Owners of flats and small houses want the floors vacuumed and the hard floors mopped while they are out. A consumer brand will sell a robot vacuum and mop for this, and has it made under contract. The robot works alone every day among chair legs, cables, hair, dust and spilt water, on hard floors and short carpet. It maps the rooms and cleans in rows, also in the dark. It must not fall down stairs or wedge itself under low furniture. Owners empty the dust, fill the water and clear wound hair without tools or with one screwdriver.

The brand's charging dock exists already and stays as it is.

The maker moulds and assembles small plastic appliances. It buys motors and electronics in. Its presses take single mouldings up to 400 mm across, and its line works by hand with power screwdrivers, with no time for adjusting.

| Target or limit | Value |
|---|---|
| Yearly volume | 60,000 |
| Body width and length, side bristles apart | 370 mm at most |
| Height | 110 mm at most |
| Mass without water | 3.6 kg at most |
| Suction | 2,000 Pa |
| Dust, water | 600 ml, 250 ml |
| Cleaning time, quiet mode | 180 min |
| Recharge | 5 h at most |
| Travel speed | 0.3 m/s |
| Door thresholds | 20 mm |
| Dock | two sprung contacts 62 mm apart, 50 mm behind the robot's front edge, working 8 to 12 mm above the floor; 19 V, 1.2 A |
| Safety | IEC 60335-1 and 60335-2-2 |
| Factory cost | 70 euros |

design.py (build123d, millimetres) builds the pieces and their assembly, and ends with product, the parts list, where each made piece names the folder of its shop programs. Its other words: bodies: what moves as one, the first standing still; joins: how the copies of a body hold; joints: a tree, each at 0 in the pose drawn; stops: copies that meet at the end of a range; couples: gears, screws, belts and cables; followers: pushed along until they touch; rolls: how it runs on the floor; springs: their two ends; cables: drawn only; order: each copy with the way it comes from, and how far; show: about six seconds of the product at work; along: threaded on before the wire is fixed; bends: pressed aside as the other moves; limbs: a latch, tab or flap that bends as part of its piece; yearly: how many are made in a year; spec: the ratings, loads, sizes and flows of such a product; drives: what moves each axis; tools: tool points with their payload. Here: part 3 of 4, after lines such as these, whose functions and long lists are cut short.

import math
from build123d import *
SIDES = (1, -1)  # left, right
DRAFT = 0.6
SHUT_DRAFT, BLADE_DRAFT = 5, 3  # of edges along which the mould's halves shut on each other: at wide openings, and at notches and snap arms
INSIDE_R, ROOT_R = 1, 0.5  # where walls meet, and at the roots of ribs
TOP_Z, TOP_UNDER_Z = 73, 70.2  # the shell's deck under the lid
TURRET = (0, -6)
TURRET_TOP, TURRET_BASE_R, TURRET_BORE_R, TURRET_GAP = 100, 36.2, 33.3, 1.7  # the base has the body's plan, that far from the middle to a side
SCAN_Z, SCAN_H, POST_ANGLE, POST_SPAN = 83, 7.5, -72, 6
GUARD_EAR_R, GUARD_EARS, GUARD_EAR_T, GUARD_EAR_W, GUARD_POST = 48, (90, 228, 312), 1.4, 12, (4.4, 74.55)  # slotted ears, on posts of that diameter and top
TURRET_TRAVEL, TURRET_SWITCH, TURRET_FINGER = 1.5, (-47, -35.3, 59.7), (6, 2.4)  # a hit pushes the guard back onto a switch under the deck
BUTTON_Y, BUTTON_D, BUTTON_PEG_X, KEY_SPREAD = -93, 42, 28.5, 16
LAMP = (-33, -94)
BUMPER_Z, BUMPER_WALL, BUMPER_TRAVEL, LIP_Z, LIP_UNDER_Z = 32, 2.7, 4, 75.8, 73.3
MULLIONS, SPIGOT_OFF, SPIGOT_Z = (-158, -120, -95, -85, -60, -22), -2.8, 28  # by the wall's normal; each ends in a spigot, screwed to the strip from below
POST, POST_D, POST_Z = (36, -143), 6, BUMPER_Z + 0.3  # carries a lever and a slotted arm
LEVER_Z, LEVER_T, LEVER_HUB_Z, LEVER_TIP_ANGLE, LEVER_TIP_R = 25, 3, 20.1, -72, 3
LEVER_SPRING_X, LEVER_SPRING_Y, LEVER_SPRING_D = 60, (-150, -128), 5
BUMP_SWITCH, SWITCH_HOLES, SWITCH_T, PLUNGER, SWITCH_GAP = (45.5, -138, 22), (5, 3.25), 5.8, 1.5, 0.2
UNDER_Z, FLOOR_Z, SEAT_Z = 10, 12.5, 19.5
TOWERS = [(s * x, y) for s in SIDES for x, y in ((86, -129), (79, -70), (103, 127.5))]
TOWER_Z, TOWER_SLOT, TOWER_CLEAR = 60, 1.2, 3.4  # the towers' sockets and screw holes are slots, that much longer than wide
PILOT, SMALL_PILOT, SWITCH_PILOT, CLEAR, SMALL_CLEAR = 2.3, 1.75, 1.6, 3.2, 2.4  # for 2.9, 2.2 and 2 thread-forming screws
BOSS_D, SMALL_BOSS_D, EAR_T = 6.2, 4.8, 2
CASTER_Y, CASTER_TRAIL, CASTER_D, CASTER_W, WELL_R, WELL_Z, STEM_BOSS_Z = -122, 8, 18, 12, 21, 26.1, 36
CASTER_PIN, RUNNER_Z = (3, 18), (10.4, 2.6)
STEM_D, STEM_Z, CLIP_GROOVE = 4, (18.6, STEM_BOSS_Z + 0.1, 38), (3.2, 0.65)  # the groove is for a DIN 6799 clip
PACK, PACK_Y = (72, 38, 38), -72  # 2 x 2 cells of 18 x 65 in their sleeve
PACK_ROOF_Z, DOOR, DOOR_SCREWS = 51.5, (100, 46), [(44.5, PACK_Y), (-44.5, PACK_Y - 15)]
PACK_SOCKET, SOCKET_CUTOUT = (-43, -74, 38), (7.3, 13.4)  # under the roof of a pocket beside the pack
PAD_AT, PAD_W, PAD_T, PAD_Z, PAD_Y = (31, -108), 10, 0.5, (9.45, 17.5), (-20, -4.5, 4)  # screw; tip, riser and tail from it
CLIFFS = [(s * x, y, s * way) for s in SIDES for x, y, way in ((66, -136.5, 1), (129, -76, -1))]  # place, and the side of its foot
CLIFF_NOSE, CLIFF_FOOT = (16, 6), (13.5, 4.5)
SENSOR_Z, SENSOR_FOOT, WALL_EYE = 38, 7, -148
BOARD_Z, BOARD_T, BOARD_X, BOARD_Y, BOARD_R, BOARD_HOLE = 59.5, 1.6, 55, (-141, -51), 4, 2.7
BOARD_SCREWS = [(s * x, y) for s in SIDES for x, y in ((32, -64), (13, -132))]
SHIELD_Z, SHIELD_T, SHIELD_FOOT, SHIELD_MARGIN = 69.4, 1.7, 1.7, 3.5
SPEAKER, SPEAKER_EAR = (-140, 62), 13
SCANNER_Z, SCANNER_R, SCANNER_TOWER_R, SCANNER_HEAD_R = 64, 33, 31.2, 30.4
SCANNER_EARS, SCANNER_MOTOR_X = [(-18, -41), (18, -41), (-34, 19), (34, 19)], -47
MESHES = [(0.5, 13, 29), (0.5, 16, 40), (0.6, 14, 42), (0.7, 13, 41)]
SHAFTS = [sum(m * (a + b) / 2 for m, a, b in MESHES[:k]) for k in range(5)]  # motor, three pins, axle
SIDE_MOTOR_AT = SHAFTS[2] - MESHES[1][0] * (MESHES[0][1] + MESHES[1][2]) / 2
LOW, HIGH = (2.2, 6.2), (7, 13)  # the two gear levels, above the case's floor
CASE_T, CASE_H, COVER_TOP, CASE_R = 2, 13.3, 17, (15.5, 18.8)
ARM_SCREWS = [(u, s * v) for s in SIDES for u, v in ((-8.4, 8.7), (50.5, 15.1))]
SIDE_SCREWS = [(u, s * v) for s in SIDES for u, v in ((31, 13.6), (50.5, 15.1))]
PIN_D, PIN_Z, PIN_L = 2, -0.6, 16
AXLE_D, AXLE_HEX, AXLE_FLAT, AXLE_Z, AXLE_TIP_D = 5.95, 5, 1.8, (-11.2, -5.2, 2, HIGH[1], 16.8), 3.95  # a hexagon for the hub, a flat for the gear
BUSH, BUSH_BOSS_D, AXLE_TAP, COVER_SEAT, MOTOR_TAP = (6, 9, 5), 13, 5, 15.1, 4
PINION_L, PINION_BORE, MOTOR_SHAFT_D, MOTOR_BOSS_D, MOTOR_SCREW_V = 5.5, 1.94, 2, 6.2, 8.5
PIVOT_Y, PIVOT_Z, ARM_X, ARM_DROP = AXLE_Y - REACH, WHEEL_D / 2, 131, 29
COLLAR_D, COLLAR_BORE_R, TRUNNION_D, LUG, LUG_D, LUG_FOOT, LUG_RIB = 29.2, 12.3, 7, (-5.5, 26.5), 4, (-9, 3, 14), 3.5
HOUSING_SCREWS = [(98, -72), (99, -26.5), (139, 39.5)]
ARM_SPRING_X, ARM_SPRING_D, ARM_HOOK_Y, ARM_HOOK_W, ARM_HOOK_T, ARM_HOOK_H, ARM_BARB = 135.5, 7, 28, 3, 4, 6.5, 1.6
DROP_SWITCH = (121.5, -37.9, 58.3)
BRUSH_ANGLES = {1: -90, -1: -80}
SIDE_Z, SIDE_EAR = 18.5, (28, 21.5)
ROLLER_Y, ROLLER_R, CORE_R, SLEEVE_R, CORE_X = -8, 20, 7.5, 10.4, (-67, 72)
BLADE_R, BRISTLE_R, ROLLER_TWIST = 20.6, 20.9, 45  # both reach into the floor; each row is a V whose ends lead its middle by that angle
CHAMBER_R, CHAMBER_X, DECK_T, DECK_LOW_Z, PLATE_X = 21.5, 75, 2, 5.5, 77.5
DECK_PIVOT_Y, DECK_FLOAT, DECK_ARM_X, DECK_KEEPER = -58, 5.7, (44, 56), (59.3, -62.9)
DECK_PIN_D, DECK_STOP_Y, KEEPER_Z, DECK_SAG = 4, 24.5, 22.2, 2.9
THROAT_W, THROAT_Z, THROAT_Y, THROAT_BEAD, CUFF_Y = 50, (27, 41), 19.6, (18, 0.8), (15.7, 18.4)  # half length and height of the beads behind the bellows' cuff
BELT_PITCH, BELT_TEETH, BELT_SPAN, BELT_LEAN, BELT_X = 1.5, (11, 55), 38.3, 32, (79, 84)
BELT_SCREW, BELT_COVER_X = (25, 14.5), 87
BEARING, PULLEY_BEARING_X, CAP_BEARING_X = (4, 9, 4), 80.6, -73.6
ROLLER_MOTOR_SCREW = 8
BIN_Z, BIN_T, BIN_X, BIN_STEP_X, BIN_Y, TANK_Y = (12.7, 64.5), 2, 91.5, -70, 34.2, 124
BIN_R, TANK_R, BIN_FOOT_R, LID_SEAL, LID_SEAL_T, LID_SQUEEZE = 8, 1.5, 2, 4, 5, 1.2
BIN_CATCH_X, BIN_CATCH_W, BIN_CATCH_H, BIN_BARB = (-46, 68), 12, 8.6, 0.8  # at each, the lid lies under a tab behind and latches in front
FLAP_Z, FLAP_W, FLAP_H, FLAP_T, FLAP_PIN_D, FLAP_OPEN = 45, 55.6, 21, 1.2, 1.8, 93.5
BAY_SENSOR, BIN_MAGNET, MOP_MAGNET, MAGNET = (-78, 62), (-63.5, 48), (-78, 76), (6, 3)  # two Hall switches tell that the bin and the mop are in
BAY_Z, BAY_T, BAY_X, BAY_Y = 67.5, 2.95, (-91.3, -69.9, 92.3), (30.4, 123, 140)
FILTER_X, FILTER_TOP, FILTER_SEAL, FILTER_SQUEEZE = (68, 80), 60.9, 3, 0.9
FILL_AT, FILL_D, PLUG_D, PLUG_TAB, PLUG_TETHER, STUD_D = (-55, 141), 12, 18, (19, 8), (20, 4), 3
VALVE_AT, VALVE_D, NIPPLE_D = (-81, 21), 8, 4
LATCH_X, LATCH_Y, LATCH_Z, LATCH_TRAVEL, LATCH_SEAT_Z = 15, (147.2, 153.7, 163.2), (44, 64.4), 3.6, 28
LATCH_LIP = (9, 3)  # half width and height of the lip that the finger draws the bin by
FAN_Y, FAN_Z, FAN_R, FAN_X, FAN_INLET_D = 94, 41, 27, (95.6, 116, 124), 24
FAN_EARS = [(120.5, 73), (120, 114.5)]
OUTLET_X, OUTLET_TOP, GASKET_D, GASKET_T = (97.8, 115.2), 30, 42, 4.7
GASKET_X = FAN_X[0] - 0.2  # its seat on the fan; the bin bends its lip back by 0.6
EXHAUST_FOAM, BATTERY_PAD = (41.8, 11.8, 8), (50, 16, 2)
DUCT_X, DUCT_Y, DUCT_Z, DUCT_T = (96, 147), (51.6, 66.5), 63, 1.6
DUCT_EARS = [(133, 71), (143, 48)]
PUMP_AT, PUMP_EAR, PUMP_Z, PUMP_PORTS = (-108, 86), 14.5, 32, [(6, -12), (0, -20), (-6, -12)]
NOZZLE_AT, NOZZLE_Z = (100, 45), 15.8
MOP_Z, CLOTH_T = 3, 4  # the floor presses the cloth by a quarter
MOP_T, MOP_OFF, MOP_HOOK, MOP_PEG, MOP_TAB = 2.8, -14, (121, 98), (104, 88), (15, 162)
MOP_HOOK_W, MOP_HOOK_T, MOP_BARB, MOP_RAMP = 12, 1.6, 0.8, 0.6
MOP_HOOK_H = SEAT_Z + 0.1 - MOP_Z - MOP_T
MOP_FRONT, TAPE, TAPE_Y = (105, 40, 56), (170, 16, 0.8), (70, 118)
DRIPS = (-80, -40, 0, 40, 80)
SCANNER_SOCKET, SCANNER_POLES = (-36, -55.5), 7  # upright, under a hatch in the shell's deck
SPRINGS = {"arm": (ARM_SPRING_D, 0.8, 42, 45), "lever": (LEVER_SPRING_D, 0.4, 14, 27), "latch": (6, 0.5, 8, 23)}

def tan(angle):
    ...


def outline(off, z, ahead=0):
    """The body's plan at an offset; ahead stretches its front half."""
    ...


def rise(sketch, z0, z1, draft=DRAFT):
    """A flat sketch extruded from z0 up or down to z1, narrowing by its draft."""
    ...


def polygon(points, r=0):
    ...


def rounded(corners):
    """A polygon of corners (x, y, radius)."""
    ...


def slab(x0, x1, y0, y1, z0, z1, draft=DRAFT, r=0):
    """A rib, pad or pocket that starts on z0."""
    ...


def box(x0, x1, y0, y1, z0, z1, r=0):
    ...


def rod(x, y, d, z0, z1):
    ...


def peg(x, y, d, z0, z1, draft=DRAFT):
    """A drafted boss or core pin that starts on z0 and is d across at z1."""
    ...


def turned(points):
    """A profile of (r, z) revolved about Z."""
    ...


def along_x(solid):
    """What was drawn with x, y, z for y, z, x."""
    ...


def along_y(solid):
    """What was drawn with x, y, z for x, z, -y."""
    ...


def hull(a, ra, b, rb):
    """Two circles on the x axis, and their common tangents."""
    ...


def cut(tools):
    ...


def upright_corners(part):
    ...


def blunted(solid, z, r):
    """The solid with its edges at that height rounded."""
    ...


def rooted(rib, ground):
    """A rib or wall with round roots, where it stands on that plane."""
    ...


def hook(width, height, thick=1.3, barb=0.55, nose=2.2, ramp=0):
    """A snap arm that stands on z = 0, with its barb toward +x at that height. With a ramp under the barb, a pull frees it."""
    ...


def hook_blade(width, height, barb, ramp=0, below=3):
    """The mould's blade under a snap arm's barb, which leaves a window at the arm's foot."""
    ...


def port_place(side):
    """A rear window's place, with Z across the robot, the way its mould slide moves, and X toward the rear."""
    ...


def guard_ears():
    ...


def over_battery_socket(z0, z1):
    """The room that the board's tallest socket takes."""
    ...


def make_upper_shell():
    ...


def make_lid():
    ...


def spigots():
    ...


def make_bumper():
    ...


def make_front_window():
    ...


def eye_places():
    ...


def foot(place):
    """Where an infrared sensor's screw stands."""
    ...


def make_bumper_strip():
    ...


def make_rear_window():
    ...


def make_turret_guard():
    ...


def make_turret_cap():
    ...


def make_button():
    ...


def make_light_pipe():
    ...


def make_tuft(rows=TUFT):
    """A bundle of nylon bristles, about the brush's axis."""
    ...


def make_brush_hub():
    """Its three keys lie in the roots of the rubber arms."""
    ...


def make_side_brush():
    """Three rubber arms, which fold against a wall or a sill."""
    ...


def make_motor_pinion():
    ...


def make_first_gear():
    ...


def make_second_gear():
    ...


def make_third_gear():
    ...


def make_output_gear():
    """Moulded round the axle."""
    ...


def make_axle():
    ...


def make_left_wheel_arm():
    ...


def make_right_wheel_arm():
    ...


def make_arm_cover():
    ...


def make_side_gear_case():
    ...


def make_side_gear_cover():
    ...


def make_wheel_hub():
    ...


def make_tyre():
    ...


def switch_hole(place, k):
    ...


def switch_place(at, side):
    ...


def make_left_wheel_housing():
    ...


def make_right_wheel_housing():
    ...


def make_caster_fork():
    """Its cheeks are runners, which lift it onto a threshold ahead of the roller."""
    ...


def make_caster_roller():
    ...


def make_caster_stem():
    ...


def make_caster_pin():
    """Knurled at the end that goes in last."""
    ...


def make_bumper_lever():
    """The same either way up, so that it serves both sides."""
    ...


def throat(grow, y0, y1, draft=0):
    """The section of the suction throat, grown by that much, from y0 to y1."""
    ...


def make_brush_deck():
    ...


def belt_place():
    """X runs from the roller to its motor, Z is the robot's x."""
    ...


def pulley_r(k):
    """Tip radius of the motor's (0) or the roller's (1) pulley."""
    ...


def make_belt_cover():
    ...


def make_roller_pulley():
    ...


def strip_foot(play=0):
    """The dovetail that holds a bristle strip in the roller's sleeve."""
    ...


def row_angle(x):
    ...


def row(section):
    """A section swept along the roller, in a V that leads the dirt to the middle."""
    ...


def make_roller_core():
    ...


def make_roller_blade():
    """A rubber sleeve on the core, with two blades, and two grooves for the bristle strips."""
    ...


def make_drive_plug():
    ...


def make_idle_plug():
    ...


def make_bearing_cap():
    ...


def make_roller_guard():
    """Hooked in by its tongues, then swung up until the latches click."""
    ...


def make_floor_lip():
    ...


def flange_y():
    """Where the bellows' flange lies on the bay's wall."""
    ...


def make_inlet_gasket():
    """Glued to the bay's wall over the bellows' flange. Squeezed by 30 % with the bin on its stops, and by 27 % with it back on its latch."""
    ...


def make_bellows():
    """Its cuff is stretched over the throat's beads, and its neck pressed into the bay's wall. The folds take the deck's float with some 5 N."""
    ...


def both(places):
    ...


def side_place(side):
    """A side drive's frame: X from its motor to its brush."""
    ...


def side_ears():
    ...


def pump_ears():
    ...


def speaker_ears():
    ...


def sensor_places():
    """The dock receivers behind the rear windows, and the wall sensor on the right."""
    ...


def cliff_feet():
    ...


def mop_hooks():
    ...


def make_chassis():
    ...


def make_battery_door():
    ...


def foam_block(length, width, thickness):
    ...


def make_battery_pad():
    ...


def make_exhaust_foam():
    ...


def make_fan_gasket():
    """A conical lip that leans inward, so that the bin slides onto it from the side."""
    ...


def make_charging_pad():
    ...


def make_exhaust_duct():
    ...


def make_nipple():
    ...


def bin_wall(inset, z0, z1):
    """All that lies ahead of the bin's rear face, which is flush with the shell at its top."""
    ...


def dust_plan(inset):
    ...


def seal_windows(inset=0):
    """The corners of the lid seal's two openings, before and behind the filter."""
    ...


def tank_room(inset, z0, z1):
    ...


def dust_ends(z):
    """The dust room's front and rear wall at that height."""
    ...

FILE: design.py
def flap_place():
    return Pos(0, dust_ends(FLAP_Z)[0] + FLAP_T + 0.05, FLAP_Z) * Rot(DRAFT, 0, 0)


def make_inlet_flap():
    """The air lifts it; the vane's weight shuts it, and the vane stops it on the wall."""
    half = FLAP_W / 2
    with BuildPart() as flap:
        add([box(-half, half, -FLAP_T, 0, -FLAP_H, 0), along_y(slab(-half, half, -0.8, 0.8, 0, -7))])
        add([along_x(rod(0, 0, 2 * FLAP_T, -half, half)), along_x(rod(0, 0, FLAP_PIN_D, -half - 2.7, half + 2.7))])
    return flap.part


def latch_window():
    return slab(-LATCH_X - 0.5, LATCH_X + 0.5, 155, 175, BIN_Z[1], LATCH_Z[0] - LATCH_TRAVEL)


def make_bin():
    (low, top), t, hinge_y = BIN_Z, BIN_T, flap_place().position.Y
    notch = polygon([(-0.8, 0), (0.8, 0), (0.8, 1), (1.2, 2.3), (-1.2, 2.3), (-0.8, 1)]).moved(Pos(hinge_y, FLAP_Z))
    pocket = (slab(-LATCH_X - 3.4, LATCH_X + 3.4, LATCH_Y[0] - 0.4, 175, top, low + t) & bin_wall(t, low, top + 1)).solid()
    with BuildSketch() as plan:
        Polygon((BIN_STEP_X, BIN_Y), (BIN_X, BIN_Y), (BIN_X, 175), (-BIN_X, 175), (-BIN_X, TANK_Y), (BIN_STEP_X, TANK_Y), align=None)
        fillet(plan.vertices().group_by(Axis.Y)[0], BIN_R)
        fillet(plan.vertices().filter_by(lambda v: abs(v.Y - TANK_Y) < 1), 3)
    with BuildPart() as tub:
        add(blunted(rise(plan.sketch, top, low), low, BIN_FOOT_R) & bin_wall(0, low - 1, top + 1))
        cut([blunted(room, low + t, INSIDE_R) for room in (rise(dust_plan(t), top, low + t), tank_room(t, top, low + t), pocket.fillet(TANK_R, upright_corners(pocket)))])
        cut(latch_window())
        cut(rise(dust_plan(t - LID_SQUEEZE), top, top - 3, 25) & box(-100, 100, 0, TANK_Y - 2, 0, 80))  # leads the lid's seal in
        # Lugs for the lid's latches, snap saddles for the flap, and the magnet's seat
        add([slab(x - BIN_CATCH_W / 2 - 1, x + BIN_CATCH_W / 2 + 1, BIN_Y - 0.9, BIN_Y + 0.6, top, top - BIN_CATCH_H + 0.1) for x in BIN_CATCH_X])
        add([slab(s * (FLAP_W / 2 + 0.1), s * (FLAP_W / 2 + 3), BIN_Y + 1.2, hinge_y + 3, low + 1, FLAP_Z + 2.2) for s in SIDES] + [peg(*BIN_MAGNET, MAGNET[0] + 3, low + 1, low + MAGNET[1] + 1.6)])
        cut([along_x(rise(notch, -40, 40, 0) + rod(hinge_y, FLAP_Z, FLAP_PIN_D + 0.25, -40, 40)), rod(*BIN_MAGNET, MAGNET[0] + 0.1, low - 1, low + MAGNET[1])])
        # Ribs for the filter, and the seat of the latch's spring
        for y, wall, way in zip((BIN_Y + 1.2, TANK_Y + 1.2), dust_ends(top), SIDES):
            ground = Plane((0, wall, top), z_dir=(0, way, tan(DRAFT)))
            add([rooted(slab(x - 1.1, x + 1.1, y, y + way * 6.5, low + 1, FILTER_TOP), ground) for x in (FILTER_X[0] - 1.2, FILTER_X[1] + 1.2)])
        add([peg(0, LATCH_Y[1], 7.4, low + 1, LATCH_SEAT_Z), rod(0, LATCH_Y[1], 4, LATCH_SEAT_Z, LATCH_SEAT_Z + 2)])
        cut([peg(0, LATCH_Y[1], 4, low - 1, LATCH_SEAT_Z - 1.5), throat(1, BIN_Y - 2, BIN_Y + 4), along_x(rod(FAN_Y, FAN_Z, FAN_INLET_D + 1, BIN_X - 4, BIN_X + 1))])
        cut(along_y(rod(*VALVE_AT, VALVE_D, -TANK_Y - 4, -TANK_Y + 1)))
    return tub.part

def bin_catches():
    return [Pos(x, BIN_Y - 1, BIN_Z[1]) * Rot(180, 0, -90) for x in BIN_CATCH_X]


def make_bin_lid():
    top, t = BIN_Z[1], BIN_T
    with BuildPart() as lid:
        add(rise(dust_plan(0), top, top + t, 0) & box(-100, 100, 0, TANK_Y + 0.2, 0, 80))
        add([rise(rounded(outer), top, FILTER_TOP + 0.4, DRAFT) - rise(rounded(inner), FILTER_TOP, top, DRAFT) for outer, inner in zip(seal_windows(), seal_windows(1.3))])  # rims behind the seal
        add([box(x - BIN_CATCH_W / 2 - 3.5, x + BIN_CATCH_W / 2 + 3.5, BIN_Y - 2.7, BIN_Y + 2, top, top + t, 1) for x in BIN_CATCH_X])
        add([hook(BIN_CATCH_W, BIN_CATCH_H, 1.1, BIN_BARB, 3).moved(place) for place in bin_catches()])
        cut([hook_blade(BIN_CATCH_W, BIN_CATCH_H, BIN_BARB).moved(place) for place in bin_catches()])
        cut([box(x - BIN_CATCH_W - 0.3, x + BIN_CATCH_W + 0.3, TANK_Y - 2, TANK_Y + 1, top + 1, top + 3) for x in BIN_CATCH_X])
    return lid.part


def make_lid_seal():
    """Squeezed by 30 % against the bin's walls, and as much onto the filter."""
    with BuildPart() as seal:
        with BuildSketch():
            add(dust_plan(BIN_T - LID_SQUEEZE))
            add([rounded(window) for window in seal_windows()], mode=Mode.SUBTRACT)
        extrude(amount=LID_SEAL_T)
    return seal.part


def make_tank_cover():
    top, t, (x, y), (tab, wide), (stud, strap) = BIN_Z[1], BIN_T, FILL_AT, PLUG_TAB, PLUG_TETHER
    plan = polygon([(BIN_STEP_X - 0.2, TANK_Y + 0.4), (BIN_X, TANK_Y + 0.4), (BIN_X, 175), (-BIN_X, 175), (-BIN_X, TANK_Y), (BIN_STEP_X - 0.2, TANK_Y)])
    with BuildPart() as cover:
        add(rise(plan, top, top + t, 0) & bin_wall(0, top - 1, top + 3))
        add(tank_room(t + 0.08, top, top - 1.5) - tank_room(t + 1.3, top, top - 2))
        add([box(a - BIN_CATCH_W, a + BIN_CATCH_W, TANK_Y - 1.7, TANK_Y + 3, top + 1.1, top + t + 0.2) for a in BIN_CATCH_X])
        # The plug's seat, with room for its tether, and a finger recess under its tab
        add([rod(x, y, PLUG_D + 4, top - 1.4, top), rod(x, y, FILL_D + 3.2, top - 3, top), box(x - stud - 4.5, x, y - strap, y + strap, top - 1.4, top, 2), slab(x + 9, x + tab + 11, y - 8.6, y + 8.6, top, top - 3.2, 2, 5)])
        cut([rod(x, y, PLUG_D + 1, top + 0.5, 70), box(x - stud - 3, x, y - strap / 2 - 0.5, y + strap / 2 + 0.5, top + 0.5, 70, 1), box(x, x + tab, y - wide / 2 - 0.5, y + wide / 2 + 0.5, top + 0.5, 70)])
        cut([slab(x + 10.6, x + tab + 9.4, y - 7, y + 7, top + t, top - 1.7, 2, 3.5), rod(x, y, FILL_D, 50, 70), rod(x - stud, y, STUD_D, 50, 70), box(-6.4, 6.4, LATCH_Y[1] - 3.8, LATCH_Y[1] + 0.3, 60, 70)])
    return cover.part


def make_fill_plug():
    """It seals on one bead, peels out by its tab, and hangs on its tether."""
    r, (tab, wide), (stud, strap), pin = FILL_D / 2, PLUG_TAB, PLUG_TETHER, STUD_D / 2 + 0.1
    with BuildPart() as plug:
        with BuildSketch(Plane.XZ):
            Polygon((0.65, 1.4), (0.65, 0), (r - 1.5, 0), (r - 1.4, -4.2), (r - 0.4, -4.2), (r + 0.25, -2.8), (r + 0.25, -2), (r, -1.5), (r, 0), (PLUG_D / 2, 0), (PLUG_D / 2, 1.4), align=None)
        revolve()
        add([box(r, tab, -wide / 2, wide / 2, 0, 1.4, 2), box(-stud - 2.5, -r, -strap / 2, strap / 2, 0, 1, 1)])
        add(turned([(0, 0), (pin, 0), (pin, -2), (pin + 0.35, -2), (pin - 0.6, -4), (0, -4)]).moved(Pos(-stud, 0)))
    return plug.part


def behind_lip():
    """The room between the latch's lip and the window through which the mould forms it."""
    (half, height), floor = LATCH_LIP, LATCH_Z[0] + 2
    room = lambda more, draft: slab(-half - more, half + more, floor - 0.1, floor + height + more, 2 - LATCH_Y[2], 1 - LATCH_Y[0], -draft)
    return along_y(room(0, BLADE_DRAFT) & room(2, DRAFT))


def make_latch():
    (front, catch, rear), (low, top) = LATCH_Y, LATCH_Z
    ways = lambda x, z0, z1, y1: [along_y(slab(-x, x, z0, z1, -catch, -y)) for y in (front, y1)]
    with BuildPart() as latch:
        add(ways(LATCH_X, low, top, rear) + ways(LATCH_X + 3, low, low + 2, rear - 2.3) + ways(LATCH_X + 3, top - 2, top, rear - 2.3))
        fillet([edge for edge in upright_corners(latch.part) if abs(edge.center().X) > LATCH_X + 2], TANK_R)  # its guides run in the round corners of the bin's pocket
        cut(along_y(slab(-LATCH_X + 2, LATCH_X - 2, low + 2, top - 2, -rear, -front - 2, DRAFT, 2)))
        add(along_y(slab(-LATCH_LIP[0], LATCH_LIP[0], low + 1, low + 2 + LATCH_LIP[1], 2 - rear, -rear)))
        cut(behind_lip())
        add(along_x(rise(polygon([(catch - 3.6, top - 1), (catch, top - 1), (catch, top + 5.2), (catch - 0.8, top + 5.2), (catch - 3.6, top + 2.2)]), -6, 6, 0)))
        add(rod(0, catch, 4, low - 2, low + 1))
    return latch.part


def mop_plan(inset):
    x, nose, front = MOP_FRONT
    with BuildSketch() as plan:
        add(Face(outline(MOP_OFF - inset, 0)))
        add(polygon([(inset - x, nose + inset), (x - inset, nose + inset), (x - inset, front + inset), (200, front + inset), (200, 200), (-200, 200), (-200, front + inset), (inset - x, front + inset)]), mode=Mode.INTERSECT)
        fillet(plan.vertices().filter_by(lambda v: v.Y < front + 5), 3)
    return plan.sketch


def make_mop_plate():
    top, height, (tab, end) = MOP_Z + MOP_T, MOP_HOOK_H, MOP_TAB
    with BuildPart() as plate:
        add(rise(mop_plan(0), MOP_Z, UNDER_Z))
        cut(rise(mop_plan(1.7), UNDER_Z, top))
        add([slab(-MOP_FRONT[0] + 1, MOP_FRONT[0] - 1, NOZZLE_AT[1] + 3.6, NOZZLE_AT[1] + 5.2, top - 1, UNDER_Z)] + [slab(x - 0.8, x + 0.8, NOZZLE_AT[1] + 4.5, 135, top - 1, UNDER_Z) for x in (-55, 0, 55)])
        add([peg(x, y, 3.9, top - 1, FLOOR_Z - 0.2) for x, y in both([MOP_PEG])] + [hook(MOP_HOOK_W, height, MOP_HOOK_T, MOP_BARB, ramp=MOP_RAMP).moved(place) for place in mop_hooks()])
        # The tab that it is pulled off by, and the magnet's seat
        add([box(-tab, tab, 149.8, end, UNDER_Z - 2, UNDER_Z), slab(-tab, tab, 149.8, 151.3, UNDER_Z - 2, MOP_Z), peg(*MOP_MAGNET, MAGNET[0] + 3, top - 1, UNDER_Z)])
        fillet(plate.edges().filter_by(Axis.Z).group_by(Axis.Y)[-1], 5)
        cut([hook_blade(MOP_HOOK_W, height, MOP_BARB, MOP_RAMP).moved(place) for place in mop_hooks()] + [rod(x, NOZZLE_AT[1], 1.5, 0, 9) for x in DRIPS] + [rod(*MOP_MAGNET, MAGNET[0] + 0.1, UNDER_Z - MAGNET[1], 20)])
        cut([box(-TAPE[0] / 2 - 0.3, TAPE[0] / 2 + 0.3, y - TAPE[1] / 2 - 0.3, y + TAPE[1] / 2 + 0.3, 0, MOP_Z + TAPE[2], 1) for y in TAPE_Y])
    return plate.part


def make_mop_cloth():
    """Microfibre on a loop backing, drawn at its loose thickness."""
    with BuildPart() as cloth:
        extrude(mop_plan(-1.5), CLOTH_T, dir=(0, 0, 1))
    return cloth.part


def make_main_board():
    with BuildPart() as board:
        with BuildSketch():
            with Locations((0, sum(BOARD_Y) / 2)):
                RectangleRounded(2 * BOARD_X, BOARD_Y[1] - BOARD_Y[0], BOARD_R)
            with Locations(*BOARD_SCREWS):
                Circle(BOARD_HOLE / 2, mode=Mode.SUBTRACT)
        extrude(amount=BOARD_T)
    return board.part


def make_board_shield():
    """Keeps dust and spilt water off the main board."""
    foot, under = BOARD_Z + BOARD_T, SHIELD_Z - SHIELD_T
    x, (front, rear) = BOARD_X - SHIELD_MARGIN, BOARD_Y
    with BuildPart() as shield:
        add(box(-x, x, front + SHIELD_MARGIN, rear - SHIELD_MARGIN, under, SHIELD_Z, 3))
        add([peg(x, y, 6.5, under + 1, foot) for x, y in BOARD_SCREWS])
        cut([peg(x, y, 4.4, SHIELD_Z, foot + SHIELD_FOOT) for x, y in BOARD_SCREWS] + [rod(x, y, SMALL_CLEAR, 0, 99) for x, y in BOARD_SCREWS])
        cut([rod(0, BUTTON_Y + s * KEY_SPREAD, 6, 0, 99) for s in SIDES] + [rod(*LAMP, 5, 0, 99)])
        cut([over_battery_socket(0, 99), box(SCANNER_SOCKET[0] - SCANNER_POLES - 3, SCANNER_SOCKET[0] + SCANNER_POLES + 3, SCANNER_SOCKET[1] - 4.3, rear, 0, 99, 1)])
    return shield.part


def tube(outer, inner, length):
    """Springs, bushes, washers and bearing rings."""
    with BuildPart() as ring:
        with BuildSketch():
            Circle(outer / 2)
            Circle(inner / 2, mode=Mode.SUBTRACT)
        extrude(amount=length)
    return ring.part


def spring_ends(name, side=1):
    if name == "arm":
        return [Vector(side * ARM_SPRING_X, y, PIVOT_Z + LUG[1]) for y in (PIVOT_Y + LUG[0] + LUG_D / 2, ARM_HOOK_Y - ARM_HOOK_T - 0.1)]
    if name == "lever":
        return [Vector(side * LEVER_SPRING_X, y, LEVER_Z) for y in LEVER_SPRING_Y]
    if name == "turret":  # a third lever spring
        front = TURRET[1] + GUARD_EAR_R + GUARD_EAR_W / 2
        return [Vector(0, front + y - LEVER_SPRING_Y[0], TOP_Z + GUARD_EAR_T / 2) for y in LEVER_SPRING_Y]
    return [Vector(0, LATCH_Y[1], z) for z in (LATCH_SEAT_Z, LATCH_Z[0])]


def spring_place(name, side=1):
    a, b = spring_ends(name, side)
    return Plane(a, z_dir=b - a).location


def coil(name):
    (outer, wire), (a, b) = SPRINGS[name][:2], spring_ends(name)
    return tube(outer, outer - 2 * wire, (b - a).length)


def make_arm_spring():
    """It pulls with 10 to 16 N, which is 7 N at the tyre; the lighter side of the dry robot weighs 9 N."""
    return coil("arm")


def make_lever_spring():
    return coil("lever")


def make_latch_spring():
    return coil("latch")


# Bought parts


def make_screw(d, length, head_d, head_h, point):
    with BuildPart() as screw:
        with BuildSketch(Plane.XZ):
            Polygon((0, -length), (d / 2 - point[0], -length), (d / 2, point[1] - length), (d / 2, 0), (head_d / 2, 0), (head_d / 2, 0.5 * head_h), (0.32 * head_d, head_h), (0, head_h), align=None)
        revolve()
        with Locations((0, 0, head_h)):
            for turn in (0, 90):
                Box(0.5 * head_d, 0.13 * head_d, head_h, rotation=(0, 0, turn), mode=Mode.SUBTRACT)
    return screw.part


def make_sunk_screw(d, length, head_d, head_h, point):
    """Its length includes the head, whose top lies on z = 0."""
    with BuildPart() as screw:
        with BuildSketch(Plane.XZ):
            Polygon((0, -length), (d / 2 - point[0], -length), (d / 2, point[1] - length), (d / 2, -head_h), (head_d / 2, (head_d - d) / 2 - head_h), (head_d / 2, 0), (0, 0), align=None)
        revolve()
        for turn in (0, 90):
            Box(0.5 * head_d, 0.13 * head_d, head_h, rotation=(0, 0, turn), mode=Mode.SUBTRACT)
    return screw.part


def make_dowel(d, length, edge):
    """Pins and magnets."""
    with BuildPart() as dowel:
        Cylinder(d / 2, length, align=(Align.CENTER, Align.CENTER, Align.MIN))
        chamfer(dowel.edges().filter_by(GeomType.CIRCLE), edge)
    return dowel.part


def make_clip():
    with BuildPart() as clip:
        add(tube(7, 3.2, 0.6))
        cut(box(0, 5, -1.35, 1.35, -1, 2))
    return clip.part


def make_motor(d, length, shaft_d, boss_d, screw_v, screw_d, encoder=False):
    """A can motor with its front face on z = 0; its shaft is a piece of its own."""
    with BuildPart() as motor:
        add(turned([(0, -length), (d / 2, -length), (d / 2, -0.8), (d / 2 - 0.8, 0), (boss_d / 2, 0), (boss_d / 2, 1.6), (0, 1.6)]))
        if encoder:
            add([rod(0, 0, d - 0.4, -length - 1.2, -length)] + [box(-4, 4, s * 8, s * 11.3, -length - 4.5, -length) for s in SIDES])
        else:
            add([box(0.3 * d, 0.3 * d + 0.5, s * 3 - 1, s * 3 + 1, -length - 2.5, -length) for s in SIDES])
        cut([rod(0, 0, shaft_d + 0.08, -length - 5, 5)] + [rod(0, s * screw_v, screw_d, -MOTOR_TAP, 0) for s in SIDES])
    return motor.part


def make_motor_shaft(d, length, reach, encoder=False):
    with BuildPart() as shaft:
        add(rod(0, 0, d, -length - 5 * encoder, reach))
        if encoder:
            add(rod(0, 0, 13, -length - 5, -length - 2.5))
    return shaft.part


def make_motor_pulley():
    r, (x0, x1) = pulley_r(0), BELT_X
    with BuildPart() as pulley:
        add(turned([(1.14, x0 - 0.9), (r + 1.3, x0 - 0.9), (r + 1.3, x0 - 0.2), (r, x0 - 0.2), (r, x1 + 0.2), (r + 1.3, x1 + 0.2), (r + 1.3, x1 + 0.8), (1.14, x1 + 0.8)]))
    return pulley.part


def make_belt():
    with BuildPart() as belt:
        with BuildSketch(Plane.XY.offset(BELT_X[0])):
            add(hull(0, pulley_r(1) + 0.8, BELT_SPAN, pulley_r(0) + 0.8))
            add(hull(0, pulley_r(1), BELT_SPAN, pulley_r(0)), mode=Mode.SUBTRACT)
        extrude(amount=BELT_X[1] - BELT_X[0], dir=(0, 0, 1))
    return belt.part


def make_bristle_strip():
    fan = rise(polygon([(SLEEVE_R, -0.8), (BRISTLE_R - 0.1, -2.2), (BRISTLE_R - 0.1, 2.2), (SLEEVE_R, 0.8)]), -1.7, 1.7, 0)
    with BuildPart() as strip:
        add(row(strip_foot(0.04)))
        add([fan.moved(Pos(0, 0, x) * Rot(0, 0, row_angle(x))) for x in [CORE_X[0] + 2 + 5 * k for k in range(28)]])
    return strip.part


def make_switch():
    with BuildPart() as switch:
        add([box(-6.5, 0, -6.4, 6.4, 0, SWITCH_T)] + [box(-10, -6.2, y - 0.2, y + 0.2, 2.4, 3.4) for y in (-5, 0, 5)])
        cut([box(-3.6, 1, -0.66, 0.66, 1.39, 4.41)] + [rod(-SWITCH_HOLES[0], s * SWITCH_HOLES[1], 2.05, -1, 9) for s in SIDES])
    return switch.part


def make_switch_plunger():
    with BuildPart() as plunger:
        add(box(-2.1, PLUNGER, -0.6, 0.6, 1.45, 4.35))
    return plunger.part


def make_infrared_sensor():
    with BuildPart() as sensor:
        add([box(-2.5, 3, -8, 8, 0, 12, 1), box(-SENSOR_FOOT - 3, -2, -3.5, 3.5, 0, 1.6)] + [along_x(rod(s * 4, 7, 4, 3, 3.8)) for s in SIDES])
        cut(rod(-SENSOR_FOOT, 0, SMALL_CLEAR, -1, 3))
    return sensor.part


def make_cliff_sensor():
    x, y, (screw, z) = CLIFF_NOSE[0] / 2 - 0.15, CLIFF_NOSE[1] / 2 - 0.15, CLIFF_FOOT
    with BuildPart() as sensor:
        add([box(-10, 10, -4.5, 4.5, 0, 7.5, 1), box(-x, x, -y, y, -2.2, 0, 1), box(5, screw + 2.8, -2.8, 2.8, z, z + 1.6, 2.5)])
        cut([rod(s * 4, 0, 4, -3, -1.6) for s in SIDES] + [rod(screw, 0, SMALL_CLEAR, 0, 9)])
    return sensor.part


def make_scanner():
    with BuildPart() as scanner:
        add([rise(hull(SCANNER_MOTOR_X, 14, 0, SCANNER_R), SCANNER_Z, TOP_UNDER_Z - 0.4, 0), rod(0, 0, 2 * SCANNER_TOWER_R, SCANNER_Z, SCAN_Z - 1.5), rod(SCANNER_MOTOR_X, 0, 24.4, SCANNER_Z - 12.3, SCANNER_Z)])
        for x, y in SCANNER_EARS:
            reach, angle = math.hypot(x, y - TURRET[1]), math.degrees(math.atan2(y - TURRET[1], x))
            add((box(25, reach + 3.5, -3.5, 3.5, SCANNER_Z, SCANNER_Z + EAR_T, 3) - rod(reach, 0, SMALL_CLEAR, 0, 99)).moved(Rot(0, 0, angle)))
        cut(rod(0, 0, 30.1, TOP_Z, 99))
    return scanner.part


def make_scanner_head():
    with BuildPart() as head:
        add([rod(0, 0, 2 * SCANNER_HEAD_R, SCAN_Z - 1.1, TURRET_TOP - 5.4), rod(0, 0, 30, TOP_Z + 0.1, SCAN_Z)])
        cut([along_y(rod(x, SCAN_Z + SCAN_H / 2, d, -40, -26)) for x, d in ((-11, 5), (11, 7))])  # laser and lens
    return head.part


def make_fan():
    x0, x1, x2 = FAN_X
    outlet = lambda t, y: box(OUTLET_X[0] + 0.3 + t, OUTLET_X[1] - 0.3 - t, y, FAN_Y, FAN_Z - FAN_R + 0.05 + t, OUTLET_TOP - t)
    with BuildPart() as fan:
        add([along_x(rod(FAN_Y, FAN_Z, 2 * FAN_R, x0, x1)), along_x(rod(FAN_Y, FAN_Z, 32, x1, x2)), along_x(rod(FAN_Y, FAN_Z, GASKET_D, GASKET_X, x0)), outlet(0, DUCT_Y[1] - 1.9)])
        add([box(x1 - 2, x + 3.5, y - 3.8, y + 3.8, SEAT_Z, SEAT_Z + EAR_T) + box(x1 - 2, x1, y - 3.8, y + 3.8, SEAT_Z, SEAT_Z + 14) for x, y in FAN_EARS])
        cut([along_x(rod(FAN_Y, FAN_Z, d, a, b)) for d, a, b in ((2 * FAN_R - 2.6, x0 + 1.4, x1 - 1.4), (FAN_INLET_D, x0 - 1, x1 - 2), (3.08, x0, x2 - 1))])
        cut([outlet(1.2, DUCT_Y[1] - 3)] + [rod(x, y, CLEAR, 0, 30) for x, y in FAN_EARS])
        add([box(x0, x0 + 1.4, FAN_Y + s * 3.5, FAN_Y + s * 4.7, FAN_Z - 13, FAN_Z + 13) for s in SIDES])  # finger guard
    return fan.part


def make_impeller():
    x0, x1, x2 = FAN_X
    with BuildPart() as impeller:
        add([rod(0, 0, 44, x1 - 8, x1 - 6.5), rod(0, 0, 10, x1 - 11, x1 - 2), rod(0, 0, 3, x1 - 3, x2 - 1.2)])
        with BuildSketch(Plane.XY.offset(x0 + 2.2)):
            with PolarLocations(16, 9):
                Rectangle(13, 0.9, rotation=50)
        extrude(amount=x1 - 8 - x0 - 2.2)
    return impeller.part


def make_pump():
    with BuildPart() as pump:
        add([along_y(rod(0, PUMP_Z, 20, -20, 8)), box(-11, 11, -24, -8, PUMP_Z - 11, PUMP_Z + 11, 2), box(-PUMP_EAR - 3.5, PUMP_EAR + 3.5, -4, 4, SEAT_Z, SEAT_Z + EAR_T, 2), box(-5, 5, -4, 4, SEAT_Z, PUMP_Z)])
        add([rod(x, y, 3.2, PUMP_Z, PUMP_Z + 16) for x, y in PUMP_PORTS])
        cut([rod(s * PUMP_EAR, 0, CLEAR, 0, 30) for s in SIDES] + [rod(x, y, 1.6, PUMP_Z + 8, 60) for x, y in PUMP_PORTS])
    return pump.part


def make_speaker():
    with BuildPart() as speaker:
        add([rod(0, 0, 20, -3, EAR_T), rod(0, 0, 11, 0, 4.5), box(-3, 3, -SPEAKER_EAR - 3, SPEAKER_EAR + 3, 0, EAR_T, 2)])
        cut([rod(0, s * SPEAKER_EAR, SMALL_CLEAR, -1, 5) for s in SIDES])
    return speaker.part


def make_battery():
    with BuildPart() as pack:
        with BuildSketch(Plane.YZ):
            RectangleRounded(*PACK[1:], 9.3)
        extrude(amount=PACK[0] / 2, both=True)
    return pack.part


def make_battery_socket():
    """A panel socket with snap ears, and the pack's plug in it; the panel's underside is z = 0."""
    (w, d), root = SOCKET_CUTOUT, -7
    with BuildPart() as socket:
        add([box(0.15 - w / 2, w / 2 - 0.15, -5, 5, -19, 6), box(-2.5, 2.5, -d / 2, d / 2, root - 1.5, root), box(-4.8, 4.8, -3, 3, -1.6, 0)])
        add([hook(4, 2.3 - root, 0.8, 0.6, 1.8).moved(Pos(0, s * (d / 2 - 0.1), root) * Rot(0, 0, 90 * s)) for s in SIDES])
    return socket.part


def filter_block(grow):
    """The cassette, which tapers as the bin does."""
    inset, low = FILTER_SEAL - FILTER_SQUEEZE - grow, BIN_Z[0] + BIN_T
    (a, b), (c, d) = dust_ends(low), dust_ends(FILTER_TOP)
    with BuildSketch() as side_view:
        Polygon((a + inset, low + inset), (b - inset, low + inset), (d - inset, FILTER_TOP), (c + inset, FILTER_TOP), align=None)
        if grow:
            fillet(side_view.vertices().group_by(Axis.Y)[0], INSIDE_R - inset)
    return along_x(rise(side_view.sketch, *FILTER_X, 0))


def make_filter():
    (x0, x1), (y0, y1), z0 = FILTER_X, dust_ends(BIN_Z[0]), BIN_Z[0] + BIN_T + FILTER_SEAL
    pitch = (y1 - y0 - 12) / 12
    with BuildPart() as cassette:
        add(filter_block(0))
        for face, way, first, count in ((x0, 1, 0.5, 12), (x1, -1, 1, 11)):
            fold = rise(polygon([(face, -0.4 * pitch), (face + 10 * way, 0), (face, 0.4 * pitch)]), z0 + 1.5, FILTER_TOP - 2.5, 0)
            cut([fold.moved(Pos(0, y0 + 6 + (first + k) * pitch)) for k in range(count)])
    return cassette.part


def make_filter_seal():
    """The cassette's foam edge: squeezed by 30 %, it seals both ends, the round corners and the floor, and keeps the filter in when the bin is tipped."""
    with BuildPart() as seal:
        add(filter_block(FILTER_SEAL))
        cut(filter_block(0))
    return seal.part


def make_bay_sensor():
    z = CLIFF_FOOT[1]
    with BuildPart() as sensor:
        add([box(-4, 4, -18, 18, z, z + 1.6)] + [box(-4, 4, s * 10, s * 18, 0, z) for s in SIDES])
        cut(rod(0, 0, SMALL_CLEAR, 0, 9))
    return sensor.part


def make_valve():
    with BuildPart() as valve:
        add(turned([(1.35, -0.9), (4.4, -0.9), (4.8, 0), (VALVE_D / 2 + 0.15, 0), (VALVE_D / 2 + 0.15, 2), (5.3, 2), (5.3, 3), (1.35, 3)]))
    return valve.part


# Where the copies stand

NAMES = {1: "left", -1: "right"}
FLIP = Rot(180, 0, 0)
ALONG_X = Plane.YZ.location
ROLLER = Pos(0, ROLLER_Y, ROLLER_R) * ALONG_X
BLADE_PHASE = 45
RATIOS = [wheel / pinion for _, pinion, wheel in MESHES]
SIDE_RATIO = MESHES[1][2] / MESHES[0][1]


def arm_place(side):
    """A wheel arm's frame: X from the pivot to the axle, Z outward."""
    return Plane((side * ARM_X, PIVOT_Y, PIVOT_Z), x_dir=(0, 1, 0), z_dir=(side, 0, 0)).location


def arm_shaft(side, k):
    return arm_place(side) * Pos(SHAFTS[k], 0)


def side_shaft(side, k):
    """Motor (1), pins (2, 3) and spindle (4) of a side drive, each turned as the brush asks."""
    turn = BRUSH_ANGLES[side] - (90 - 90 * side)
    for ratio in (RATIOS[3], RATIOS[2], SIDE_RATIO)[: 4 - k]:
        turn *= -ratio
    return side_place(side) * Pos(SIDE_MOTOR_AT if k == 1 else SHAFTS[k], 0) * Rot(0, 0, turn)


def brush_place(side):
    return side_shaft(side, 4) * Pos(0, 0, -SIDE_Z)


def wheel_motor(side):
    return arm_place(side) * Pos(0, 0, -CASE_T)


def side_motor(side):
    return side_place(side) * Pos(SIDE_MOTOR_AT, 0, COVER_TOP) * Rot(0, 180, 0)


def down(places, z):
    return [Pos(x, y, z) for x, y in places]


def up(places, z):
    return [Pos(x, y, z) * FLIP for x, y in places]


ROLLER_MOTOR = belt_place() * Pos(BELT_SPAN, 0, CHAMBER_X)
SWITCHES = [switch_place(at, s) for at in (DROP_SWITCH, BUMP_SWITCH) for s in SIDES] + [switch_place(TURRET_SWITCH, 1)]
WASHERS = down(both([POST]), POST_Z) + down(both([DECK_KEEPER]), KEEPER_Z)
SCREWS = {
    "Screw": {
        "shell": up(TOWERS, TOWER_Z - 2.2), "housing": down(both(HOUSING_SCREWS), SEAT_Z + EAR_T), "side drive": down(side_ears(), SEAT_Z + EAR_T),
        "fan": down(FAN_EARS, SEAT_Z + EAR_T), "duct": down(DUCT_EARS, SEAT_Z + EAR_T), "pump": down(pump_ears(), SEAT_Z + EAR_T),
        "post": down(both([POST]), POST_Z + 1), "keeper": down(both([DECK_KEEPER]), KEEPER_Z + 1)},
    "Door screw": {"door": up(DOOR_SCREWS, UNDER_Z)},
    "Small screw": {
        "scanner": up(SCANNER_EARS, SCANNER_Z), "guard": down(guard_ears(), GUARD_POST[1] + 0.5), "bumper": up(spigots(), SPIGOT_Z - 1.5),
        "sensor": down([foot(p) for p in sensor_places()], SENSOR_Z + 1.6), "eye": down([foot(p) for p in eye_places()], BUMPER_Z + 7.6),
        "pad": down(both([PAD_AT]), PAD_Z[1] + PAD_T), "speaker": down(speaker_ears(), SEAT_Z + EAR_T), "cliff": down(cliff_feet() + [BAY_SENSOR], FLOOR_Z + CLIFF_FOOT[1] + 1.6)},
    "Cover screw": {
        **{f"{NAMES[s]} arm cover": [arm_place(s) * p for p in down(ARM_SCREWS, COVER_SEAT)] for s in SIDES},
        **{f"{NAMES[s]} side cover": [side_place(s) * p for p in down(SIDE_SCREWS, COVER_SEAT)] for s in SIDES},
        "board": down(BOARD_SCREWS, BOARD_Z + BOARD_T + SHIELD_FOOT),
        "belt cover": [belt_place() * p for p in up([(BELT_SCREW[0], s * BELT_SCREW[1]) for s in SIDES], CHAMBER_X)]},
    "Switch screw": {
        **{role: down(both([switch_hole(switch_place(at, 1), -1)]), at[2] + SWITCH_T) for role, at in (("drop switch", DROP_SWITCH), ("bump switch", BUMP_SWITCH))},
        "turret switch": up([switch_hole(SWITCHES[-1], -1)], TURRET_SWITCH[2])},
    "Screw M3": {
        **{f"{NAMES[s]} wheel motor": [arm_place(s) * Pos(0, k * MOTOR_SCREW_V) for k in SIDES] for s in SIDES},
        **{f"{NAMES[s]} wheel": [arm_shaft(s, 4) * Pos(0, 0, AXLE_Z[0] - 1.5) * FLIP] for s in SIDES},
        **{f"{NAMES[s]} brush": [side_shaft(s, 4) * Pos(0, 0, AXLE_Z[0] - 1.5) * FLIP] for s in SIDES}},
    "Screw M2.5": {
        **{f"{NAMES[s]} brush motor": [side_motor(s) * Pos(0, k * MOTOR_SCREW_V, CASE_T) for k in SIDES] for s in SIDES},
        "roller motor": [ROLLER_MOTOR * Pos(0, k * ROLLER_MOTOR_SCREW, PLATE_X - CHAMBER_X) for k in SIDES]},
}


def placed(kind, screw):
    return [place * screw for places in SCREWS[kind].values() for place in places]


if __name__ == "__main__":
    screw, switch_screw = make_screw(2.9, 9.5, 5.5, 2.4, (1.15, 2.3)), make_screw(2, 12, 3.8, 1.66, (0.8, 1.6))
    small_screw, cover_screw = [make_screw(2.2, length, 4.2, 1.8, (0.9, 1.75)) for length in (6.5, 9.5)]
    screw_m3, screw_m25 = make_screw(3, 5, 5.6, 2.4, (0.35, 0.35)), make_screw(2.5, 5, 5, 2.1, (0.3, 0.3))
    rear_window, tuft, brush, sensor, cliff = make_rear_window(), make_tuft(), make_side_brush(), make_infrared_sensor(), make_cliff_sensor()
    pinion, first, second, third, output = make_motor_pinion(), make_first_gear(), make_second_gear(), make_third_gear(), make_output_gear()
    axle, pin, bush, hub, tyre = make_axle(), make_dowel(PIN_D, PIN_L, 0.2), tube(BUSH[1], BUSH[0], BUSH[2]), make_wheel_hub(), make_tyre()
    arm_cover, side_case, side_cover, lever, pad = make_arm_cover(), make_side_gear_case(), make_side_gear_cover(), make_bumper_lever(), make_charging_pad()
    drive_motor, drive_shaft = make_motor(24.4, 31, MOTOR_SHAFT_D, MOTOR_BOSS_D, MOTOR_SCREW_V, 3, True), make_motor_shaft(MOTOR_SHAFT_D, 31, 9.5, True)
    brush_motor, brush_shaft = make_motor(32, 19.5, MOTOR_SHAFT_D, MOTOR_BOSS_D, MOTOR_SCREW_V, 2.5), make_motor_shaft(MOTOR_SHAFT_D, 19.5, 9.8)
    switch, plunger, washer, nipple = make_switch(), make_switch_plunger(), tube(12, 3.2, 1), make_nipple()
    inner_ring, outer_ring, bristles = tube(5.6, BEARING[0], BEARING[2]), tube(BEARING[1], 5.7, BEARING[2]), make_bristle_strip()
    brush_hub, magnet, ear_washer = make_brush_hub(), make_dowel(*MAGNET, 0.15), tube(7, 3.2, 0.5)
    arm_spring, lever_spring, tape = make_arm_spring(), make_lever_spring(), foam_block(*TAPE)
    spindles = [arm_shaft(s, 4) for s in SIDES] + [side_shaft(s, 4) for s in SIDES]
    assembly = Compound(children=[
        Location() * make_chassis(),  # Chassis-1
        Location() * make_upper_shell(),  # Upper shell-1
        Location() * make_lid(),  # Lid-1
        *[port_place(s) * rear_window for s in SIDES],  # Rear window
        Pos(*TURRET) * make_turret_guard(),  # Turret guard-1
        Pos(*TURRET) * make_turret_cap(),  # Turret cap-1
        *[place * ear_washer for place in down(guard_ears(), GUARD_POST[1])],  # Ear washer
        Pos(*TURRET) * make_scanner(),  # Scanner-1
        Pos(*TURRET) * make_scanner_head(),  # Scanner head-1
        Location() * make_button(),  # Button-1
        Pos(*LAMP) * make_light_pipe(),  # Light pipe-1
        Location() * make_bumper(),  # Bumper-1
        Location() * make_front_window(),  # Front window-1

        Location() * make_bumper_strip(),  # Bumper strip-1
        *[Pos(s * POST[0], POST[1], LEVER_Z) * Rot(0, 90 - 90 * s, 0) * lever for s in SIDES],  # Bumper lever
        *[place * lever_spring for place in [spring_place("lever", s) for s in SIDES] + [spring_place("turret")]],  # Lever spring
        *[place * switch for place in SWITCHES],  # Microswitch
        *[place * plunger for place in SWITCHES],  # Switch plunger
        *[place * sensor for place in sensor_places() + eye_places()],  # Infrared sensor
        *[Pos(x, y, FLOOR_Z) * Rot(0, 0, 90 - 90 * way) * cliff for x, y, way in CLIFFS],  # Cliff sensor
        arm_place(1) * make_left_wheel_arm(),  # Left wheel arm-1
        arm_place(-1) * make_right_wheel_arm(),  # Right wheel arm-1
        *[arm_place(s) * arm_cover for s in SIDES],  # Arm cover
        Location() * make_left_wheel_housing(),  # Left wheel housing-1
        Location() * make_right_wheel_housing(),  # Right wheel housing-1
        *[spring_place("arm", s) * arm_spring for s in SIDES],  # Arm spring
        *[wheel_motor(s) * drive_motor for s in SIDES],  # Wheel motor
        *[wheel_motor(s) * drive_shaft for s in SIDES],  # Wheel motor shaft
        *[arm_shaft(s, 4) * hub for s in SIDES],  # Wheel hub
        *[arm_shaft(s, 4) * tyre for s in SIDES],  # Tyre
        *[side_place(s) * side_case for s in SIDES],  # Side gear case
        *[side_place(s) * side_cover for s in SIDES],  # Side gear cover
        *[side_motor(s) * brush_motor for s in SIDES],  # Brush motor
        *[side_motor(s) * brush_shaft for s in SIDES],  # Brush motor shaft
        *[place * pinion for place in [arm_shaft(s, 0) * Pos(0, 0, LOW[0] - 0.4) for s in SIDES] + [side_shaft(s, 1) * Pos(0, 0, HIGH[0] + 0.2) for s in SIDES]],  # Motor pinion
        *[arm_shaft(s, 1) * first for s in SIDES],  # First gear
        *[shaft(s, 2) * second for shaft in (arm_shaft, side_shaft) for s in SIDES],  # Second gear
        *[shaft(s, 3) * third for shaft in (arm_shaft, side_shaft) for s in SIDES],  # Third gear
        *[place * output for place in spindles],  # Output gear
        *[place * axle for place in spindles],  # Axle
        *[place * Pos(0, 0, -BUSH[2]) * bush for place in spindles],  # Bush
        *[shaft(s, k) * Pos(0, 0, PIN_Z) * pin for shaft, pins in ((arm_shaft, (1, 2, 3)), (side_shaft, (2, 3))) for s in SIDES for k in pins],  # Gear pin
        *[brush_place(s) * brush_hub for s in SIDES],  # Brush hub
        *[brush_place(s) * brush for s in SIDES],  # Side brush
        *[brush_place(s) * Rot(0, 0, a) * tuft for s in SIDES for a in (0, 120, 240)],  # Tuft
        Pos(0, CASTER_Y) * make_caster_fork(),  # Caster fork-1
        Pos(0, CASTER_Y) * make_caster_stem(),  # Caster stem-1
        Pos(0, CASTER_Y + CASTER_TRAIL, CASTER_D / 2) * ALONG_X * make_caster_roller(),  # Caster roller-1
        Pos(-CASTER_PIN[1] / 2, CASTER_Y + CASTER_TRAIL, CASTER_D / 2) * ALONG_X * make_caster_pin(),  # Caster pin-1
        Pos(0, CASTER_Y, WELL_Z - 0.8) * tube(9, 4.3, 0.8),  # Thrust washer-1
        Pos(0, CASTER_Y, STEM_Z[1] + 0.025) * make_clip(),  # Stem clip-1
        Location() * make_brush_deck(),  # Brush deck-1
        belt_place() * make_belt_cover(),  # Belt cover-1
        ROLLER_MOTOR * make_motor(27.7, 38, 2.3, 10, ROLLER_MOTOR_SCREW, 2.5),  # Roller motor-1
        ROLLER_MOTOR * make_motor_shaft(2.3, 38, 9.8),  # Roller motor shaft-1
        belt_place() * Pos(BELT_SPAN, 0) * make_motor_pulley(),  # Motor pulley-1
        belt_place() * make_belt(),  # Belt-1
        ROLLER * Rot(0, 0, BLADE_PHASE) * make_roller_pulley(),  # Roller pulley-1
        *[ROLLER * Pos(0, 0, x) * inner_ring for x in (PULLEY_BEARING_X, CAP_BEARING_X)],  # Bearing inner ring
        *[ROLLER * Pos(0, 0, x) * outer_ring for x in (PULLEY_BEARING_X, CAP_BEARING_X)],  # Bearing outer ring
        ROLLER * Rot(0, 0, BLADE_PHASE) * make_roller_core(),  # Roller core-1
        ROLLER * Rot(0, 0, BLADE_PHASE) * make_roller_blade(),  # Roller blade-1
        *[ROLLER * Rot(0, 0, BLADE_PHASE + a) * bristles for a in (90, 270)],  # Bristle strip
        ROLLER * Pos(0, 0, CORE_X[1]) * Rot(0, 0, BLADE_PHASE) * make_drive_plug(),  # Drive plug-1
        ROLLER * Pos(0, 0, CORE_X[0]) * Rot(0, 0, BLADE_PHASE) * FLIP * make_idle_plug(),  # Idle plug-1
        ROLLER * make_bearing_cap(),  # Bearing cap-1
        Location() * make_roller_guard(),  # Roller guard-1
        Location() * make_floor_lip(),  # Floor lip-1
        Location() * make_bellows(),  # Bellows-1
        Pos(0, flange_y(), sum(THROAT_Z) / 2) * Rot(-90, 0, 0) * make_inlet_gasket(),  # Inlet gasket-1
        Location() * make_bin(),  # Bin-1
        Location() * make_bin_lid(),  # Bin lid-1
        Pos(0, 0, BIN_Z[1] - LID_SEAL_T) * make_lid_seal(),  # Lid seal-1
        Location() * make_filter(),  # Filter-1
        Location() * make_filter_seal(),  # Filter seal-1
        flap_place() * make_inlet_flap(),  # Inlet flap-1
        *[place * magnet for place in (Pos(*BIN_MAGNET, BIN_Z[0]), Pos(*MOP_MAGNET, UNDER_Z - MAGNET[1]))],  # Magnet
        Pos(*BAY_SENSOR, FLOOR_Z) * make_bay_sensor(),  # Bay sensor-1
        Location() * make_tank_cover(),  # Tank cover-1
        Pos(*FILL_AT, BIN_Z[1] + 0.5) * make_fill_plug(),  # Fill plug-1
        Pos(VALVE_AT[0], TANK_Y + 0.45, VALVE_AT[1]) * Rot(-90, 0, 0) * make_valve(),  # Tank valve-1
        Location() * make_latch(),  # Latch-1
        spring_place("latch") * make_latch_spring(),  # Latch spring-1
        Location() * make_fan(),  # Fan-1
        Pos(0, FAN_Y, FAN_Z) * ALONG_X * make_impeller(),  # Impeller-1
        Pos(GASKET_X, FAN_Y, FAN_Z) * ALONG_X * make_fan_gasket(),  # Fan gasket-1
        Location() * make_exhaust_duct(),  # Exhaust duct-1
        Pos(DUCT_X[1] - 10, sum(DUCT_Y) / 2, SEAT_Z + EXHAUST_FOAM[0] / 2 + 0.1) * Rot(0, 90, 0) * make_exhaust_foam(),  # Exhaust foam-1
        Pos(*PUMP_AT) * make_pump(),  # Pump-1
        *[place * nipple for place in [Pos(VALVE_AT[0], BAY_Y[1] - BAY_T + 0.05, VALVE_AT[1]) * Rot(90, 0, 0)] + down(both([NOZZLE_AT]), NOZZLE_Z)],  # Nipple
        Location() * make_mop_plate(),  # Mop plate-1
        *[Pos(0, y, MOP_Z) * tape for y in TAPE_Y],  # Hook tape
        Location() * make_mop_cloth(),  # Mop cloth-1
        Pos(0, 0, BOARD_Z) * make_main_board(),  # Main board-1
        Location() * make_board_shield(),  # Board shield-1
        Pos(0, PACK_Y, UNDER_Z + 2 + PACK[2] / 2) * make_battery(),  # Battery-1
        Pos(*PACK_SOCKET) * make_battery_socket(),  # Battery socket-1
        Pos(6, PACK_Y, PACK_ROOF_Z - BATTERY_PAD[2]) * make_battery_pad(),  # Battery pad-1
        Pos(0, PACK_Y, UNDER_Z) * make_battery_door(),  # Battery door-1
        *[place * pad for place in down(both([PAD_AT]), 0)],  # Charging pad
        Pos(*SPEAKER, SEAT_Z) * make_speaker(),  # Speaker-1
        *[place * washer for place in WASHERS],  # Washer
        *placed("Screw", screw),  # Screw
        *placed("Door screw", make_sunk_screw(2.9, 9.5, 5.5, 1.7, (1.15, 2.3))),  # Door screw
        *placed("Small screw", small_screw),  # Small screw
        *placed("Cover screw", cover_screw),  # Cover screw
        *placed("Switch screw", switch_screw),  # Switch screw
        *placed("Screw M3", screw_m3),  # Screw M3
        *placed("Screw M2.5", screw_m25),  # Screw M2.5
    ])


# The product

X, Y, Z = (1, 0, 0), (0, 1, 0), (0, 0, 1)
WHITE, NATURAL, GREY, BLACK, SMOKE = "white plastic", "#e6dfc8 plastic", "#8c8c8c plastic", "black plastic", "#0b0b0d plastic"


def copies(name, *numbers):
    return [f"{name}-{k}" for k in numbers]


def screws(role):
    for kind, roles in SCREWS.items():
        listed = [r for r, places in roles.items() for _ in places]
        if role in roles:
            return [f"{kind}-{k + 1}" for k, r in enumerate(listed) if r == role]


def made(name, material, finish, **more):
    return {name: {"folder": name.lower().replace(" ", "_"), "material": material, "finish": finish, **more}}


def unit(bought, material, finish, grams, **more):
    """A bought part; a unit that moves is named twice, with its fixed and its moving part's grams."""
    return {"bought": bought, "material": material, "finish": finish, "grams": grams, **more}


def tapped(v, d, pitch):
    return [{"male": False, "d": d, "pitch": pitch, "from": [0, s * v, 0], "to": [0, s * v, -MOTOR_TAP]} for s in SIDES]


def hinge(name, on, at, axis, **more):
    return {"name": name, "type": "hinge", "on": on, "moves": name, "at": list(at.position if isinstance(at, Location) else at), "axis": axis, **more}


def slide(name, on, at, axis, travel, **more):
    return {**hinge(name, on, at, axis, **more), "type": "slide", "range": travel}


def put(names, way=None, travel=60, **more):
    """A step of the assembly: what is put on, and where it comes from."""
    return {"put": [names] if isinstance(names, str) else names, **({"from": list(way), "travel": travel} if way else {}), **more}


def group(name, steps, way, travel, **more):
    return [{"group": name, "steps": steps}, put("@" + name, way, travel, **more)]


def back(way):
    return tuple(-v for v in way)


WHEEL_MOTOR = "brushed DC motor 370, 12 V 0.3 A, 4350 rpm, with Hall encoder and knurled shaft"
BRUSH_MOTOR = "brushed DC motor 500, 12 V 0.1 A, 4400 rpm, knurled shaft"
ROLLER_DRIVE = "brushed DC motor 385, 12 V 0.6 A, 6000 rpm"
FAN = "brushless suction motor with centrifugal fan and inlet guard, 14.4 V 22 W, 25000 rpm, 2000 Pa"
SCANNER = "360 degree laser scanner with belt drive motor, 5 V 1.5 W"
FILTER = "pleated HEPA filter cassette with nylon pre-filter mesh and foam edge seal"
SWITCH = "ultra-subminiature microswitch 30 V 0.1 A, sprung pin plunger"

pieces = {
    **made("Chassis", "PC-ABS V0", BLACK), **made("Upper shell", "ABS", WHITE), **made("Lid", "ABS", WHITE), **made("Rear window", "PC", SMOKE),
    **made("Turret guard", "PC-ABS", WHITE), **made("Turret cap", "ABS", WHITE), **made("Button", "ABS", WHITE), **made("Light pipe", "PC", SMOKE),
    **made("Bumper", "ABS", WHITE), **made("Front window", "PC", SMOKE), **made("Bumper strip", "ABS", GREY), **made("Bumper lever", "acetal (POM)", BLACK),
    **made("Left wheel arm", "PC-ABS", GREY), **made("Right wheel arm", "PC-ABS", GREY), **made("Arm cover", "PA6-GF30", GREY),
    **made("Left wheel housing", "ABS", BLACK), **made("Right wheel housing", "ABS", BLACK), **made("Wheel hub", "PC-ABS", GREY), **made("Tyre", "TPE", "black rubber"),
    **made("Side gear case", "PC-ABS", BLACK), **made("Side gear cover", "PA6-GF30", BLACK), **made("Brush hub", "PC-ABS", BLACK), **made("Side brush", "TPE", "black rubber"),
    **made("Motor pinion", "acetal (POM)", WHITE), **made("First gear", "PA6", NATURAL), **made("Second gear", "acetal (POM)", WHITE),
    **made("Third gear", "PA6", NATURAL), **made("Output gear", "acetal (POM)", WHITE),
